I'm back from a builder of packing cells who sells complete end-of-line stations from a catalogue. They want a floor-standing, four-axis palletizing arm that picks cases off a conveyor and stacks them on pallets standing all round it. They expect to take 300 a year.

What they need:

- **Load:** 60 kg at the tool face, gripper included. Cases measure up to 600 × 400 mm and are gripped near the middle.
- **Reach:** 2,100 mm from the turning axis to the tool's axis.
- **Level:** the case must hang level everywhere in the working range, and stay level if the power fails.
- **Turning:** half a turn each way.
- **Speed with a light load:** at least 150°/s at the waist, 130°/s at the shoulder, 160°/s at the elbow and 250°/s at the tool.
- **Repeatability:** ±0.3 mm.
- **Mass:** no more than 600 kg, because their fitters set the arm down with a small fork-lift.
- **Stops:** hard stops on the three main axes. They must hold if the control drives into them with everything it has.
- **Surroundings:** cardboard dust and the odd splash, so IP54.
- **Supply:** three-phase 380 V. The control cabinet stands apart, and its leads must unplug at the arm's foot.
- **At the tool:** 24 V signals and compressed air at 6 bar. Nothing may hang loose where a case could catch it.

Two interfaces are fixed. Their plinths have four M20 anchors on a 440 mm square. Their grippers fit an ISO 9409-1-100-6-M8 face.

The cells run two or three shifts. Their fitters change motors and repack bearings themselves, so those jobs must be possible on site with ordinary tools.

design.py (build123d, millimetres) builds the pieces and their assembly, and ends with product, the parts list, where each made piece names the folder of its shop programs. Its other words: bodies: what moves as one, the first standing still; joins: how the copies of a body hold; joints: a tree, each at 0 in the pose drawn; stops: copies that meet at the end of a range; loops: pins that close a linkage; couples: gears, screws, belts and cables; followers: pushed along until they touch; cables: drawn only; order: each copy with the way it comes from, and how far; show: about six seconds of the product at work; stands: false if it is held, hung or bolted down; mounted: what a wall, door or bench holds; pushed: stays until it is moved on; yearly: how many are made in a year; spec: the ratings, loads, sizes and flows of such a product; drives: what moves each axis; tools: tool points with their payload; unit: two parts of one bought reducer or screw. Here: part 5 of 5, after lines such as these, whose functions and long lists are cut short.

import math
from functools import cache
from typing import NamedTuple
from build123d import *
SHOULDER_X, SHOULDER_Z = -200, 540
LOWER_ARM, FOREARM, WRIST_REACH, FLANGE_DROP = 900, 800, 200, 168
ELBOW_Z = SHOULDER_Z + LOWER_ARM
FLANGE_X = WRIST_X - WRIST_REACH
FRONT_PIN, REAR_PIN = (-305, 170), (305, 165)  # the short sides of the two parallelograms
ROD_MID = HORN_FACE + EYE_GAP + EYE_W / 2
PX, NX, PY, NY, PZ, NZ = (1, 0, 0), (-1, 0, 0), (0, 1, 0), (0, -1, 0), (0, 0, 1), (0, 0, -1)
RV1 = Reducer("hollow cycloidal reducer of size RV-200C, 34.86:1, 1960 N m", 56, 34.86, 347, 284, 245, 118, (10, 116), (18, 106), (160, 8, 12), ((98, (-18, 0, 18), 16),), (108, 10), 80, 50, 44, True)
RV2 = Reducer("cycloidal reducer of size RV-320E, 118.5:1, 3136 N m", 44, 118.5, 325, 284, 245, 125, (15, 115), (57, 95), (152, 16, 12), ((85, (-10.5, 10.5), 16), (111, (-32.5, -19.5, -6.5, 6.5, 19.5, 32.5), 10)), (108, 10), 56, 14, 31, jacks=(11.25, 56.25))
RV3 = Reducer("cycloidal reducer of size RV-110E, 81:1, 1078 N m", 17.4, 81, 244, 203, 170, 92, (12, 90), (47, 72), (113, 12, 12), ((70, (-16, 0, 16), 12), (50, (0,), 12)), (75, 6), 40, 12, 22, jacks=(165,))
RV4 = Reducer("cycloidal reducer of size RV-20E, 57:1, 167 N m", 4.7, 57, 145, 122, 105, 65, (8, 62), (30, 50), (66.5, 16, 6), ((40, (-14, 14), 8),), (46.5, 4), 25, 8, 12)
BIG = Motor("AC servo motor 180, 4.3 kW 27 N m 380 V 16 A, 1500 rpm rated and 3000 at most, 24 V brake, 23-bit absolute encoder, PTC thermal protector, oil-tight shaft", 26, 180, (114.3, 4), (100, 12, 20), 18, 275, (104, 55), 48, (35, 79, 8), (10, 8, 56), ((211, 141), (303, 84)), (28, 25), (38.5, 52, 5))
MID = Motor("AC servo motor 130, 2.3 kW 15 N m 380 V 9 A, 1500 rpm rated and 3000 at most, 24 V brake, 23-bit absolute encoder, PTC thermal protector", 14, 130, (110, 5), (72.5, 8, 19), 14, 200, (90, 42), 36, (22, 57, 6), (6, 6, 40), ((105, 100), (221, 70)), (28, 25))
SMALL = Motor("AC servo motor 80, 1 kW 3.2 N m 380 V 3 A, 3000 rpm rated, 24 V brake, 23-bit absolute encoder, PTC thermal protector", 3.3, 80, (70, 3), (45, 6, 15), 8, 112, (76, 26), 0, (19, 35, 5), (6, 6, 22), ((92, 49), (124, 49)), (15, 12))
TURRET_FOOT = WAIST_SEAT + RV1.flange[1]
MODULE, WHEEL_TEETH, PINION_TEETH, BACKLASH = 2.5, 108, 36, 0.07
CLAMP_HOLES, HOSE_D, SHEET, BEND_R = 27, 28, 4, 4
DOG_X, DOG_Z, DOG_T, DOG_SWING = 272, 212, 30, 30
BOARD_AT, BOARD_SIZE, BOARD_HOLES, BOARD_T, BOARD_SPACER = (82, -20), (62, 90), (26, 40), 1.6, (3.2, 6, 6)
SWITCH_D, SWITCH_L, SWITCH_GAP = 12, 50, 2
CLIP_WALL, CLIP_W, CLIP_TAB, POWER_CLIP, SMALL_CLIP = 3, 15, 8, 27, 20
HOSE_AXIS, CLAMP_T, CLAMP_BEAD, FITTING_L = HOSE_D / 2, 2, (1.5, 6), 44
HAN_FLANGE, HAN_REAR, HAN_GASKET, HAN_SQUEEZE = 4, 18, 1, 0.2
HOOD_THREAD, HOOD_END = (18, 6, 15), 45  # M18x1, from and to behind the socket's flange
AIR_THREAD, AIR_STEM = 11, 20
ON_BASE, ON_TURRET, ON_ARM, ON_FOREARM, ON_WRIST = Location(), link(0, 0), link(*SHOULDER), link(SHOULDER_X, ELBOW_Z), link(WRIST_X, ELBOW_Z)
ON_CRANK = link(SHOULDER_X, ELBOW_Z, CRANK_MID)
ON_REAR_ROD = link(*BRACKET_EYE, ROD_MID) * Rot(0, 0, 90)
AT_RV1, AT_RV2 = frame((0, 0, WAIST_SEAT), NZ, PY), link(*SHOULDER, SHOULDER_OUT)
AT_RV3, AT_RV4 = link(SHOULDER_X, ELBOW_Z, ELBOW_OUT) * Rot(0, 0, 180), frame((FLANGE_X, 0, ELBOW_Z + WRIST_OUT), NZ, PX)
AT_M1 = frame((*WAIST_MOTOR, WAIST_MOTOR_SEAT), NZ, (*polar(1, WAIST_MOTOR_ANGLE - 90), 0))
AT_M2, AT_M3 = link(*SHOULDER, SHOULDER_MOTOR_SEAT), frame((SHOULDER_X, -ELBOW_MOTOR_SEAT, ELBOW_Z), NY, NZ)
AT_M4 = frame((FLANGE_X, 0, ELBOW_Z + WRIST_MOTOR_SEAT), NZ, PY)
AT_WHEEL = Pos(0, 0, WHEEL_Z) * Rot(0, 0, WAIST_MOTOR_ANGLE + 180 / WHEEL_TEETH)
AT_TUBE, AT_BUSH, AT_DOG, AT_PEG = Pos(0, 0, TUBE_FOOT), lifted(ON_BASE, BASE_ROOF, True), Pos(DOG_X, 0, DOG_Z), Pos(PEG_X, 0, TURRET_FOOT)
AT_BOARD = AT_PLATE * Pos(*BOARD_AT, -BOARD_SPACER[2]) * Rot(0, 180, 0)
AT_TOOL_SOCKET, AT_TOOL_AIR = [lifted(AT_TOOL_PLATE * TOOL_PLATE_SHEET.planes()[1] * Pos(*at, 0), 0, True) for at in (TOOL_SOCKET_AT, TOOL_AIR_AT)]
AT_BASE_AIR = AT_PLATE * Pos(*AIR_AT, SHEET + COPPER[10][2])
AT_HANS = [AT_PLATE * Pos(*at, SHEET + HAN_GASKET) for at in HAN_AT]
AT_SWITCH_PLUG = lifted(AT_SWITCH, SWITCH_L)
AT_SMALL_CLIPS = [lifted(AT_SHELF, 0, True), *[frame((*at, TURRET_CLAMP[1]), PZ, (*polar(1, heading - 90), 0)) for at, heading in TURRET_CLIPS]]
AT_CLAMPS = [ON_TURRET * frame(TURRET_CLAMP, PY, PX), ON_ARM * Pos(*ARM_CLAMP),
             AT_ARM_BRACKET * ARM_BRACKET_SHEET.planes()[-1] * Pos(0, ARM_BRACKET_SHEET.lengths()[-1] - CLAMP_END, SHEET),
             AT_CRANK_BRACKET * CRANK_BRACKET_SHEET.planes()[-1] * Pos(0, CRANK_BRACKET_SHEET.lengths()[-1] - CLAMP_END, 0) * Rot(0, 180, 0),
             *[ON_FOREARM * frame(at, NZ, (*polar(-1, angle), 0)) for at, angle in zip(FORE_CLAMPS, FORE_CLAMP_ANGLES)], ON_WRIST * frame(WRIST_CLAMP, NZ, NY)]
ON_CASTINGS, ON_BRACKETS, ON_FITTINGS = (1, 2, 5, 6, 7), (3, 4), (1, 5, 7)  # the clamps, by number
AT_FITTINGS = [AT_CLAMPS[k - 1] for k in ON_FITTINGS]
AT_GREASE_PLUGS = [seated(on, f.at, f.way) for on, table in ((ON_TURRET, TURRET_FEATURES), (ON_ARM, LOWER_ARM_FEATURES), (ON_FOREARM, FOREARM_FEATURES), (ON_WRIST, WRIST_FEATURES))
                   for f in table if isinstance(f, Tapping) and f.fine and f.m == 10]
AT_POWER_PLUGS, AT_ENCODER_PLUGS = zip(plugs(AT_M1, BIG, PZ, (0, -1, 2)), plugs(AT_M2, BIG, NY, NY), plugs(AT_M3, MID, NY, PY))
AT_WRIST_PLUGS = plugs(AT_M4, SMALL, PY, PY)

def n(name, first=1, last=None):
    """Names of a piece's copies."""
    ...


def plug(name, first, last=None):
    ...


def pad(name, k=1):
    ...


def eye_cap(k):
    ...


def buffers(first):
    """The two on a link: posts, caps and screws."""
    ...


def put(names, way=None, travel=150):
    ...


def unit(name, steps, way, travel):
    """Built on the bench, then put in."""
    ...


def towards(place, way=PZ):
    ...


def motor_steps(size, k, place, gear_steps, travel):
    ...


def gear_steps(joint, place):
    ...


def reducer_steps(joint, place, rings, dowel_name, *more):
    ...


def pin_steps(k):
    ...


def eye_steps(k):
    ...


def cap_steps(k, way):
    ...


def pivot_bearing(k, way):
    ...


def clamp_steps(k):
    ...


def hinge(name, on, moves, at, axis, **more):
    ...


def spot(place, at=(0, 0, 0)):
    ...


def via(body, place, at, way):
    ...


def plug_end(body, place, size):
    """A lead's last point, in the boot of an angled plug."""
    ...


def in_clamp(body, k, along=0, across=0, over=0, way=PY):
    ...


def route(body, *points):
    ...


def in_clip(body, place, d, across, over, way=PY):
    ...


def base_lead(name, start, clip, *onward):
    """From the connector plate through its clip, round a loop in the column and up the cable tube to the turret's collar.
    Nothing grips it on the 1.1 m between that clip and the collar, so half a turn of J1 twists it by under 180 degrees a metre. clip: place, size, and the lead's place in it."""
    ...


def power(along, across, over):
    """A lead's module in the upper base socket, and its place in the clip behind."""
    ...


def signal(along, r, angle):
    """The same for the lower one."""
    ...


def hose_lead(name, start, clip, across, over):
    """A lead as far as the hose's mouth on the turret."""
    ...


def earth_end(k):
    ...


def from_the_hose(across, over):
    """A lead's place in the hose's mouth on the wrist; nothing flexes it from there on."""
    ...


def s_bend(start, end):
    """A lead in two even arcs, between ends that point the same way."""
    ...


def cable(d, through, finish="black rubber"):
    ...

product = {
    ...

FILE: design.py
    # The reducers run in grease, which goes in at one side of each and out at the other. Liquid sealant on each carrier's face closes the ways past its screws
    "joins": [
        *[[name, eye, "press"] for k, eye in enumerate(("Rear rod-1", "Upper rod-1", "Bell crank-1", "Bell crank-1"), 1) for name in (eye_cap(k)[0], f"Rod seal-{k}")],
        *[[seal, seat, "press"] for seal, seat in (("Tube seal-1", "Turret-1"), ("Shoulder input seal-1", "Turret-1"), ("Elbow input seal-1", "Forearm-1"), ("Wrist input seal-1", "Wrist housing-1"),
                                                   ("Pivot seal-1", "Bell crank-1"), ("Pivot seal-2", "Wrist housing-1"), ("Pivot seal-3", "Wrist housing-1"))],
        ["Cable collar-1", "Turret-1", "press"], ["Cable insert-1", "Cable collar-1", "press"],
        *[[name, post, "press"] for first in (1, 3) for post, name, _ in zip(*buffers(first))],
        *[[name, f"{joint} reducer carrier-1", "press"] for name, joint in (("Large dowel-1", "Waist"), ("Large dowel-2", "Shoulder"), ("Elbow dowel-1", "Elbow"), ("Wrist dowel-1", "Wrist"))],
        *[[name, "Connector plate-1", "press"] for name in ("Earth stud-1", *n("Lead stud", 1, 2), *n("Board stud", 1, 4))],
        *[[f"Hose fitting-{k}", f"Hose clamp-{j}", "clamp"] for k, j in enumerate(ON_FITTINGS, 1)],
    ],
    # The controller's third axis is the forearm's pitch, J2 + J3, from -15 to 110 degrees: it is 110 from J2 = 40 on, and the elbow is straight, at full reach,
    # with J2 = 90 and J3 = -90. The controller limits the two together; J3 stands here for the elbow's own angle, with its whole travel between the buffers
    # The upper rod's dead centre lies at a pitch of -29. Whatever the encoders say, the pitch switch stops the drives at -17, and from -21 on the forearm's lobe carries the wrist
    # on the pitch pad, so the wrist stays 4 degrees short of its dead centre even when the forearm coasts on from full speed. At 114, past the controller's 110, the forearm's back meets
    # the wrist's bridge, well short of the other dead centre at 151.
    "joints": [
        hinge("J1", "base", "turret", (0, 0, TURRET_FOOT - 50), PZ, range=[-180, 180]),
        hinge("J2", "turret", "lower arm", spot(AT_RV2, (0, 0, -60)), NY, range=[-35, 90], after={"J3": 20}),
        hinge("J3", "lower arm", "forearm", spot(AT_RV3, (0, 0, -45)), NY, range=[-90, 70], after={"J2": 75}),
        hinge("wrist pivot", "forearm", "wrist", spot(ON_WRIST), NY),
        hinge("J4", "wrist", "flange", spot(AT_RV4, (0, 0, -30)), NZ, range=[-360, 360]),
        hinge("crank hub", "lower arm", "crank", spot(ON_CRANK), NY),
        hinge("rear rod foot", "turret", "rear rod", spot(ON_REAR_ROD), NY),
        hinge("upper rod root", "crank", "upper rod", spot(ON_CRANK, (*FRONT_PIN, 0)), NY),
        hinge("waist wheel", "turret", "waist wheel", spot(AT_WHEEL), PZ),
        hinge("waist rotor", "turret", "waist rotor", spot(AT_M1), PZ),
        hinge("shoulder rotor", "turret", "shoulder rotor", spot(AT_M2), NY),
        hinge("elbow rotor", "forearm", "elbow rotor", spot(AT_M3), NY),
        hinge("wrist rotor", "wrist", "wrist rotor", spot(AT_M4), NZ),
        hinge("dog", "base", "dog", spot(AT_DOG, (0, 0, DOG_T / 2)), PZ, range=[-DOG_SWING, DOG_SWING]),
    ],
    "stops": [{"joint": "dog", "at": s * DOG_SWING, "between": [f"Dog pad-{k}", "Base-1"]} for k, s in ((1, -1), (2, 1))],
    "followers": [{"joint": "dog", "between": ["Stop dog-1", "Stop peg-1"], "pushed": True}],
    "loops": [{"between": ["rear rod", "crank"], "at": spot(ON_CRANK, (*REAR_PIN, 0)), "axis": list(NY)},
              {"between": ["upper rod", "wrist"], "at": spot(ON_WRIST, (*FRONT_PIN, ROD_MID)), "axis": list(NY)}],
    "couples": [
        {"follows": "waist wheel", "drive": "J1", "ratio": -RV1.ratio, "between": ["Waist centre gear-1", "Waist crankshaft-1"], "unit": True},
        {"follows": "waist rotor", "drive": "waist wheel", "ratio": -WHEEL_TEETH / PINION_TEETH, "between": ["Waist pinion-1", "Waist wheel-1"]},
        {"follows": "shoulder rotor", "drive": "J2", "ratio": RV2.ratio, "between": ["Shoulder input gear-1", "Shoulder crankshaft-1"], "unit": True},
        {"follows": "elbow rotor", "drive": "J3", "ratio": -RV3.ratio, "between": ["Elbow input gear-1", "Elbow crankshaft-1"], "unit": True},
        {"follows": "wrist rotor", "drive": "J4", "ratio": RV4.ratio, "between": ["Wrist input gear-1", "Wrist crankshaft-1"], "unit": True},
    ],

    # Rated: the motor's torque x ratio x 0.8, or the reducer's rating if that is less. Peak: 2.5 times that, within the reducer's limit when starting.
    # Speeds: under the motors' top speed of 3000 rpm, where they induce about 300 V. The controller slows the axes as load and reach grow.
    "drives": [
        {"joint": "J1", "by": ["Large motor stator-1", "Large motor rotor-1"], "rated": 1960, "peak": 4900, "speed": 170, "brake": True},
        {"joint": "J2", "by": ["Large motor stator-2", "Large motor rotor-2"], "rated": 2560, "peak": 6400, "speed": 148, "brake": True},
        {"joint": "J3", "by": ["Elbow motor stator-1", "Elbow motor rotor-1"], "rated": 970, "peak": 2425, "speed": 185, "brake": True},
        {"joint": "J4", "by": ["Wrist motor stator-1", "Wrist motor rotor-1"], "rated": 146, "peak": 365, "speed": 285, "brake": True},
    ],
    "tools": [{"on": "Tool flange-1", "at": [FLANGE_X, 0, ELBOW_Z - FLANGE_DROP], "payload_kg": 60}],
    # The cabinet (3 x 380 V, 5 kVA, four drives, 24 V supply, two-channel stop circuit that cuts the drives and drops the brakes) stands apart; its leads end at the two base sockets.
    # Rail 1: the drives' outputs, 380 V, to 40 A peak for J1 and J2, 23 A for J3 and 7.5 A for J4, with earth: upper base socket.
    # Rail 2: 24 V, 1 A for each brake, switched by its drive, and the pair of each motor's PTC, to its drive's thermistor input: upper base socket, in each motor's power lead (8 cores).
    # Rail 3: 5 V, 0.15 A for each encoder, from its drive, with its data pair: lower base socket.
    # Rail 4: 3.6 V, 0.4 mA from the battery board, through its fuse, keeps the encoders' turn counts: to the lower base socket's terminals, and on in each encoder lead.
    # Rail 5: 24 V, 3 A and signals for the tool: lower base socket to the tool socket. Air, 6 bar: base coupling to wrist coupling.
    # Rail 6: 24 V, 20 mA for the pitch switch, whose two outputs go to the two channels of the stop circuit: lower base socket, in a lead of its own.
    # Earth: from the upper base socket to the connector plate and the base, each on a stud or screw of its own, and in each power lead to the motor and so to its link.
    # Each lead is one torsion-rated length without a splice, from its plug to a module of 34 x 15 that clips into a base socket and passes the collar and the bush.
    # Seven of them share the hose, whose bore of 25 they half fill, from the first hose fitting to the second or third.
    "cables": [
        base_lead("J1 power", *power(-7, -7, 0), *route("turret", ((60, 24, 402), (0.95, 0.3, 0))), in_clip("turret", AT_SMALL_CLIPS[1], SMALL_CLIP, 0, -3.5),
                  *route("turret", ((243, 103, 425), PZ)), plug_end("turret", AT_POWER_PLUGS[0], BIG.plugs[0])),  # J1 power, brake and PTC
        base_lead("J1 encoder", *signal(-22, 7, 205), *route("turret", ((60, 10, 394), (0.9, 0.45, 0))), in_clip("turret", AT_SMALL_CLIPS[1], SMALL_CLIP, 0, 6.5),
                  *route("turret", ((222, 128, 405), (0.2, 0.6, 0.8)), ((212, 176, 510), (0, 0.2, 1))), plug_end("turret", AT_ENCODER_PLUGS[0], BIG.plugs[1])),  # J1 encoder
        base_lead("J2 power", *power(22, 7, 0), *route("turret", ((-13, 62, 400), (-0.35, 0.95, -0.05))), in_clip("turret", AT_SMALL_CLIPS[2], SMALL_CLIP, 0, -3.5),
                  *route("turret", ((-120, 180, 352), (0.1, 1, 0.25)), ((-62, 258, 385), (0.75, 0.5, 0.45))), plug_end("turret", AT_POWER_PLUGS[1], BIG.plugs[0])),  # J2 power, brake and PTC
        base_lead("J2 encoder", *signal(-7, 7, 148), *route("turret", ((-20, 60, 411), (-0.25, 0.95, 0))), in_clip("turret", AT_SMALL_CLIPS[2], SMALL_CLIP, 0, 6.5),
                  *route("turret", ((-130, 184, 360), (0, 1, 0.2)), ((-96, 322, 392), (0.3, 0.9, 0.3))), plug_end("turret", AT_ENCODER_PLUGS[1], BIG.plugs[1])),  # J2 encoder
        hose_lead("J3 power", *power(7, 0, 9), -6, 4),  # J3 power, brake and PTC
        hose_lead("J4 power", *power(-22, 0, -9.5), 0, -2),  # J4 power, brake and PTC
        hose_lead("J3 encoder", *signal(7, 7, 90), -8, -4),  # J3 encoder
        hose_lead("J4 encoder", *signal(22, 7, 32), 8, -3),  # J4 encoder
        hose_lead("tool", *signal(36, 7, -25), 0, -9),  # tool signals
        hose_lead("switch", *signal(-36, 0, 0), 0, 10),  # pitch switch
        hose_lead("air", [via("base", AT_BASE_AIR, (0, 0, -AIR_STEM), NZ), *route("base", ((326, 32, 88), (-0.2, -0.8, -0.55)))], (AT_SMALL_CLIPS[0], SMALL_CLIP, 0, -6), 6, 5),  # air
        cable(HOSE_D, [in_clamp("turret", 1, -FITTING_L / 2, way=NY), *route("turret", ((-30, -257, 368), (-0.75, -0.5, 0.4))),
                       *route("lower arm", ((-165, -287, 458), (-0.65, -0.45, 0.65)), ((-214, -332, 571), PZ)), in_clamp("lower arm", 2),
                       *route("lower arm", ((SHOULDER_X, -286, 950), PZ), ((SHOULDER_X, -281, 1140), PZ)), in_clamp("lower arm", 3),
                       *route("crank", ((-270, -324, 1488), (-0.6, -0.4, 0.7)), ((-436, -324, 1686), (-0.35, 0.8, 0.5))), in_clamp("crank", 4),
                       *route("crank", ((-430, -109, 1705), (0.48, 0.86, -0.13)), ((-305, 230, 1591), (0.47, 0.03, -0.85))),
                       *route("forearm", ((-278, 210, 1534), (0.27, -0.6, -0.75)), ((-273, 158, 1497), (-0.13, -0.93, -0.35)), ((-299, 97, 1488), (-0.62, -0.79, 0.08)), ((-347, 63, 1495), (-0.95, -0.32, 0.1))),
                       in_clamp("forearm", 5, -FITTING_L / 2)]),  # hose
        cable(HOSE_D, [in_clamp("forearm", 5, FITTING_L / 2), in_clamp("forearm", 6), in_clamp("wrist", 7, -FITTING_L / 2)]),  # hose, on over the wrist's pivot, where it bends to R85 at the least
        cable(9, [in_clamp("forearm", 5, -14, 0, HOSE_AXIS, PZ), *route("forearm", ((-376, 140, 1444), (0.65, 0.35, -0.7)), ((-324, 158, 1352), (0.1, 0.1, -1))), plug_end("forearm", AT_POWER_PLUGS[2], MID.plugs[0])]),  # J3 power, out of the hose
        cable(6, [in_clamp("forearm", 5, 14, 0, HOSE_AXIS, PZ), *route("forearm", ((-385, 160, 1428), (0.8, 0.4, -0.4)), ((-300, 192, 1356), (0.4, 0.1, -0.9)), ((-232, 200, 1304), PX),
                                                                     ((-140, 202, 1334), (1, 0, 0.1)), ((-92, 240, 1332), PY)), plug_end("forearm", AT_ENCODER_PLUGS[2], MID.plugs[1])]),  # J3 encoder, out of the hose
        cable(7, s_bend(from_the_hose(-6, -4), plug_end("wrist", AT_WRIST_PLUGS[0], SMALL.plugs[0]))),  # J4 power, out of the hose
        cable(6, s_bend(from_the_hose(1, 9), plug_end("wrist", AT_WRIST_PLUGS[1], SMALL.plugs[1]))),  # J4 encoder, out of the hose
        cable(6, s_bend(from_the_hose(-7, 5), via("wrist", AT_TOOL_SOCKET, (0, 0, -HOOD_END), PZ))),  # tool signals
        cable(8, [from_the_hose(4, -6), via("wrist", AT_TOOL_AIR, (0, 0, -AIR_STEM), PZ)]),  # tool air
        cable(4, [from_the_hose(10, 2), *[via("wrist", ON_WRIST, *point) for point in (((-146, -44, -129), (0, -1, 0.3)), ((-126, -62, -116), (1, 0, 0.4)), ((-92, -58, -104), (1, 0.2, 0.2)))],
                  plug_end("wrist", AT_SWITCH_PLUG, SWITCH_D)]),  # pitch switch, out of the hose
        cable(3, [via("base", AT_BOARD, (0, 36, BOARD_T + 7), PZ), *route("base", ((345, 50, 100), NY)), via("base", AT_HANS[1], (46, 0, -HAN_REAR), PZ)], "red plastic"),  # backup cells
        cable(4, [earth_end(0), *route("base", ((355, -62, 103), NX), ((335, -65, 123), PZ)), via("base", AT_HANS[0], (-46, 0, -HAN_REAR), PZ)], "green plastic"),  # earth of the plate
        cable(4, [earth_end(1), *route("base", ((300, -98, 125), NZ), ((305, -98, 70), (0.65, 0, -0.75)), ((345, -90, 70), (0.5, 0.1, 0.85)), ((335, -84, 125), (0.1, 0.2, 1))),
                  via("base", AT_HANS[0], (-46, 8, -HAN_REAR), PZ)], "green plastic"),  # earth of the base
    ],
    "order": [
        put("Base-1"), put("Cable bush-1", NZ, 30), put(n("Bush screw", 1, 4), NZ, 25),
        put("Tube O-ring-1", PZ, 30), put("Cable tube-1", PZ, 120), put(n("Tube screw", 1, 4), PZ, 30),
        *unit("turret", [
            put("Turret-1"), put("Cable collar-1", NZ, 105), put("Tube seal-1", NZ, 80),
            *unit("waist reducer", [*reducer_steps("Waist", AT_RV1, ("Large case O-ring-1", "Large carrier O-ring-1"), "Large dowel-1", "Waist centre gear-1"),
                                    put("Waist wheel-1", PZ, 60), put(n("Wheel screw", 1, 6), PZ, 40), put(["Wheel bearing inner-1", "Wheel bearing outer-1"], PZ, 30)], NZ, 100),
            put(n("Waist case screw", 1, 8), NZ, 130), put("Stop peg-1", NZ, 70), put("Peg screw-1", NZ, 125)], PZ, 220),
        put(n("Waist carrier screw", 1, 9), NZ, 70),
        put("Motor O-ring-1", PZ, 20), *motor_steps("Large", 1, AT_M1, [put("Waist pinion-1", NZ, 100), put("End washer-1", NZ, 30), put("Pinion screw-1", NZ, 40)], 120),
        *unit("shoulder reducer", reducer_steps("Shoulder", AT_RV2, ("Large case O-ring-2", "Large carrier O-ring-2"), "Large dowel-2"), NY, 300),
        put(n("Shoulder case screw", 1, 16), NY, 80), put("Shoulder input seal-1", PY, 40),
        *motor_steps("Large", 2, AT_M2, gear_steps("Shoulder", AT_M2), 200),
        *[put(names, NY, 110) for names in buffers(1)], *pin_steps(1),
        put("Lower arm-1", NY, 60),
        *[put(n(f"Large hub {part}", 1, 6) + n(f"Small hub {part}", 1, 18), NY, 200) for part in ("washer", "screw")],
        *unit("forearm", [
            put("Forearm-1"), *unit("elbow reducer", reducer_steps("Elbow", AT_RV3, ("Elbow case O-ring-1", "Elbow carrier O-ring-1"), "Elbow dowel-1"), NY, 80),
            put(n("Elbow case screw", 1, 12), NY, 70), put("Elbow input seal-1", PY, 40), *motor_steps("Elbow", 1, AT_M3, gear_steps("Elbow", AT_M3), 180),
            *[put(names, NY, 110) for names in buffers(3)]], PY, 60),
        put(n("Screw plate", 1, 3), NY, 90), put(n("Elbow carrier screw", 1, 12), NY, 90), put("Crank pin-1", NY, 50), put(n("Crank pin screw", 1, 6), NY, 45),
        *unit("wrist", [
            put("Wrist housing-1"), put(pad("Pitch pad"), NZ, 90), *[{"put": [f"Pivot seal-{k}"], "path": [[0, s * 20, 0], [100, 0, 0]]} for k, s in ((2, 1), (3, -1))],
            *unit("wrist reducer", reducer_steps("Wrist", AT_RV4, ("Wrist case O-ring-1", "Wrist carrier O-ring-1"), "Wrist dowel-1"), NZ, 40),
            put(n("Wrist case screw", 1, 13), NZ, 50), put("Zero block-1", NZ, 40), put(n("Zero block screw", 1, 2), NZ, 60),
            put("Wrist input seal-1", PZ, 90), *motor_steps("Wrist", 1, AT_M4, gear_steps("Wrist", AT_M4), 180),
            put("Tool flange-1", NZ, 30), put(n("Flange screw", 1, 6), NZ, 50), put("Zero pointer-1", NY, 20), put(n("Pointer screw", 1, 2), NY, 20), *pin_steps(2)], NX, 120),
        put("Wrist pin-1", PY, 130),
        *[step for k, way in ((2, PY), (1, NY)) for step in (put(f"Wrist spacer-{k}", way, 40), pivot_bearing(k + 2, way), put(f"End washer-{k + 1}", way, 20), put(f"Wrist pin screw-{k}", way, 40))],
        *[step for k, way in ((2, NY), (3, PY)) for step in (put(f"Shim-{k}", way, 20), *cap_steps(k, way))], put("Pitch switch-1", PY, 45), put("Switch nut-1", PY, 35), put(plug("Switch plug", 1), PY, 8),
        *[step for k, rod in ((1, "Rear rod-1"), (2, "Upper rod-1")) for step in (*unit(rod[:-2].lower(), [put(rod), put(f"Rod seal-{k}", PY, 20), *pin_steps(k + 2)], NY, 120), *eye_steps(k))],
        *unit("bell crank", [put("Bell crank-1"), put(["Rod seal-3", "Rod seal-4", "Pivot seal-1"], PY, 20)], NY, 110),
        pivot_bearing(1, NY), put("Crank sleeve-1", NY, 80), pivot_bearing(2, NY), *[put(name, NY, 30) for name in ("Shim-1", "Crank lock washer-1", "Crank nut-1")], *cap_steps(1, NY), *eye_steps(3), *eye_steps(4),
        *unit("dog", [put("Stop dog-1"), put(pad("Dog pad", 1), NY, 20), put(pad("Dog pad", 2), PY, 20)], PZ, 40), put("Dog pin-1", PZ, 80), put("Dog screw-1", PZ, 95),
        *[put(f"Grease plug-{k}", towards(place), 20) for k, place in enumerate(AT_GREASE_PLUGS, 1)], put("Flange plug-1", PY, 20), put("Drain plug-1", NY, 50),
        put("Arm bracket-1", NY, 30), put("Crank bracket-1", NY, 110), put(n("Bracket screw", 1, 4), NY, 30),
        *[put(plug(name, 1), towards(place), 8) for name, place in zip(("Wrist plug", "Wrist encoder plug"), AT_WRIST_PLUGS)],
        *unit("tool plate", [put("Tool plate-1"), put("Tool socket-1", NX, 30), put(n("Tool socket screw", 1, 4), NX, 20), put("Tool socket hood-1", PX, 20),
                             put("Air coupling-2", NX, 30), put("Air nut-2", PX, 20), put(plug("Tool plug", 1), NX, 30)], PY, 40),
        put(n("Bracket screw", 5, 6), PY, 30),
        *[put(f"Hose fitting-{k}", towards(place), 40) for k, place in enumerate(AT_FITTINGS, 1)], *[step for k in range(1, len(AT_CLAMPS) + 1) for step in clamp_steps(k)],
        *[put(plug(name, k), towards(place), 20) for name, places in (("Motor plug", AT_POWER_PLUGS), ("Encoder plug", AT_ENCODER_PLUGS)) for k, place in enumerate(places, 1)],
        put("Cable insert-1", PZ, 20), put(n("Small clip", 2, 3), PZ, 30), put(n("Clip screw", 1, 2), PZ, 30),
        *[put(name, PX, 120) for name in ("Earth washer-2", "Earth terminal-2", "Earth screw-1")], put("Plate gasket-1", PX, 20), put(n("Gasket spacer", 9, 16), PX, 20),
        *unit("connector plate", [put("Connector plate-1"), put(["Earth stud-1", *n("Lead stud", 1, 2), *n("Board stud", 1, 4)], PX, 25), put(n("Socket gasket", 1, 2), PX, 10), put(n("Base socket", 1, 2), PX, 40),
                                  put(n("Socket screw", 1, 8), PX, 30), put("Air ring-1", PX, 20), put("Air coupling-1", PX, 30), put("Air nut-1", NX, 20),
                                  *[put(f"Earth {part}-1", NX, 20) for part in ("washer", "terminal", "nut")],
                                  put(n("Board spacer", 1, 4), NX, 20), put("Battery board-1", NX, 20), put(n("Board nut", 1, 4), NX, 20),
                                  put("Lead bracket-1", NX, 25), put(n("Lead nut", 1, 2), NX, 20),
                                  put("Power clip-1", PZ, 20), put("Clip bolt-1", PZ, 30), put("Small clip-1", NZ, 25), put("Lead nut-3", NZ, 20)], PX, 140),
        put(n("Plate screw", 1, 8), PX, 30),
        put("Floor gasket-1", NZ, 20), put(n("Gasket spacer", 1, 8), NZ, 20), put("Floor cover-1", NZ, 20), put(n("Floor screw", 1, 8), NZ, 30),
    ],
    "show": [
        {"move": {"J2": 32, "J3": 12}, "seconds": 1.1},
        {"move": {"J2": 5, "J3": -8}, "seconds": 0.9},
        {"move": {"J1": 110, "J4": 200}, "seconds": 1.3},
        {"move": {"J2": 62, "J3": -22}, "seconds": 1.1},
        {"move": {"J2": -10, "J3": 10}, "seconds": 1.0},
        {"move": {"J1": 0, "J2": 0, "J3": 0, "J4": 0}, "seconds": 1.2},
    ],
    "stands": False,
    "mounted": ["Base-1"],
    "spec": {"grams": 535000,
             "volts": 380, "ip": 54, "mates": [["Tool flange-1", "PCD 100"]],
             "loads": [{"on": "Tool flange-1", "newtons": 590, "way": list(NZ), "at": [FLANGE_X, 0, ELBOW_Z - FLANGE_DROP]}]},
}
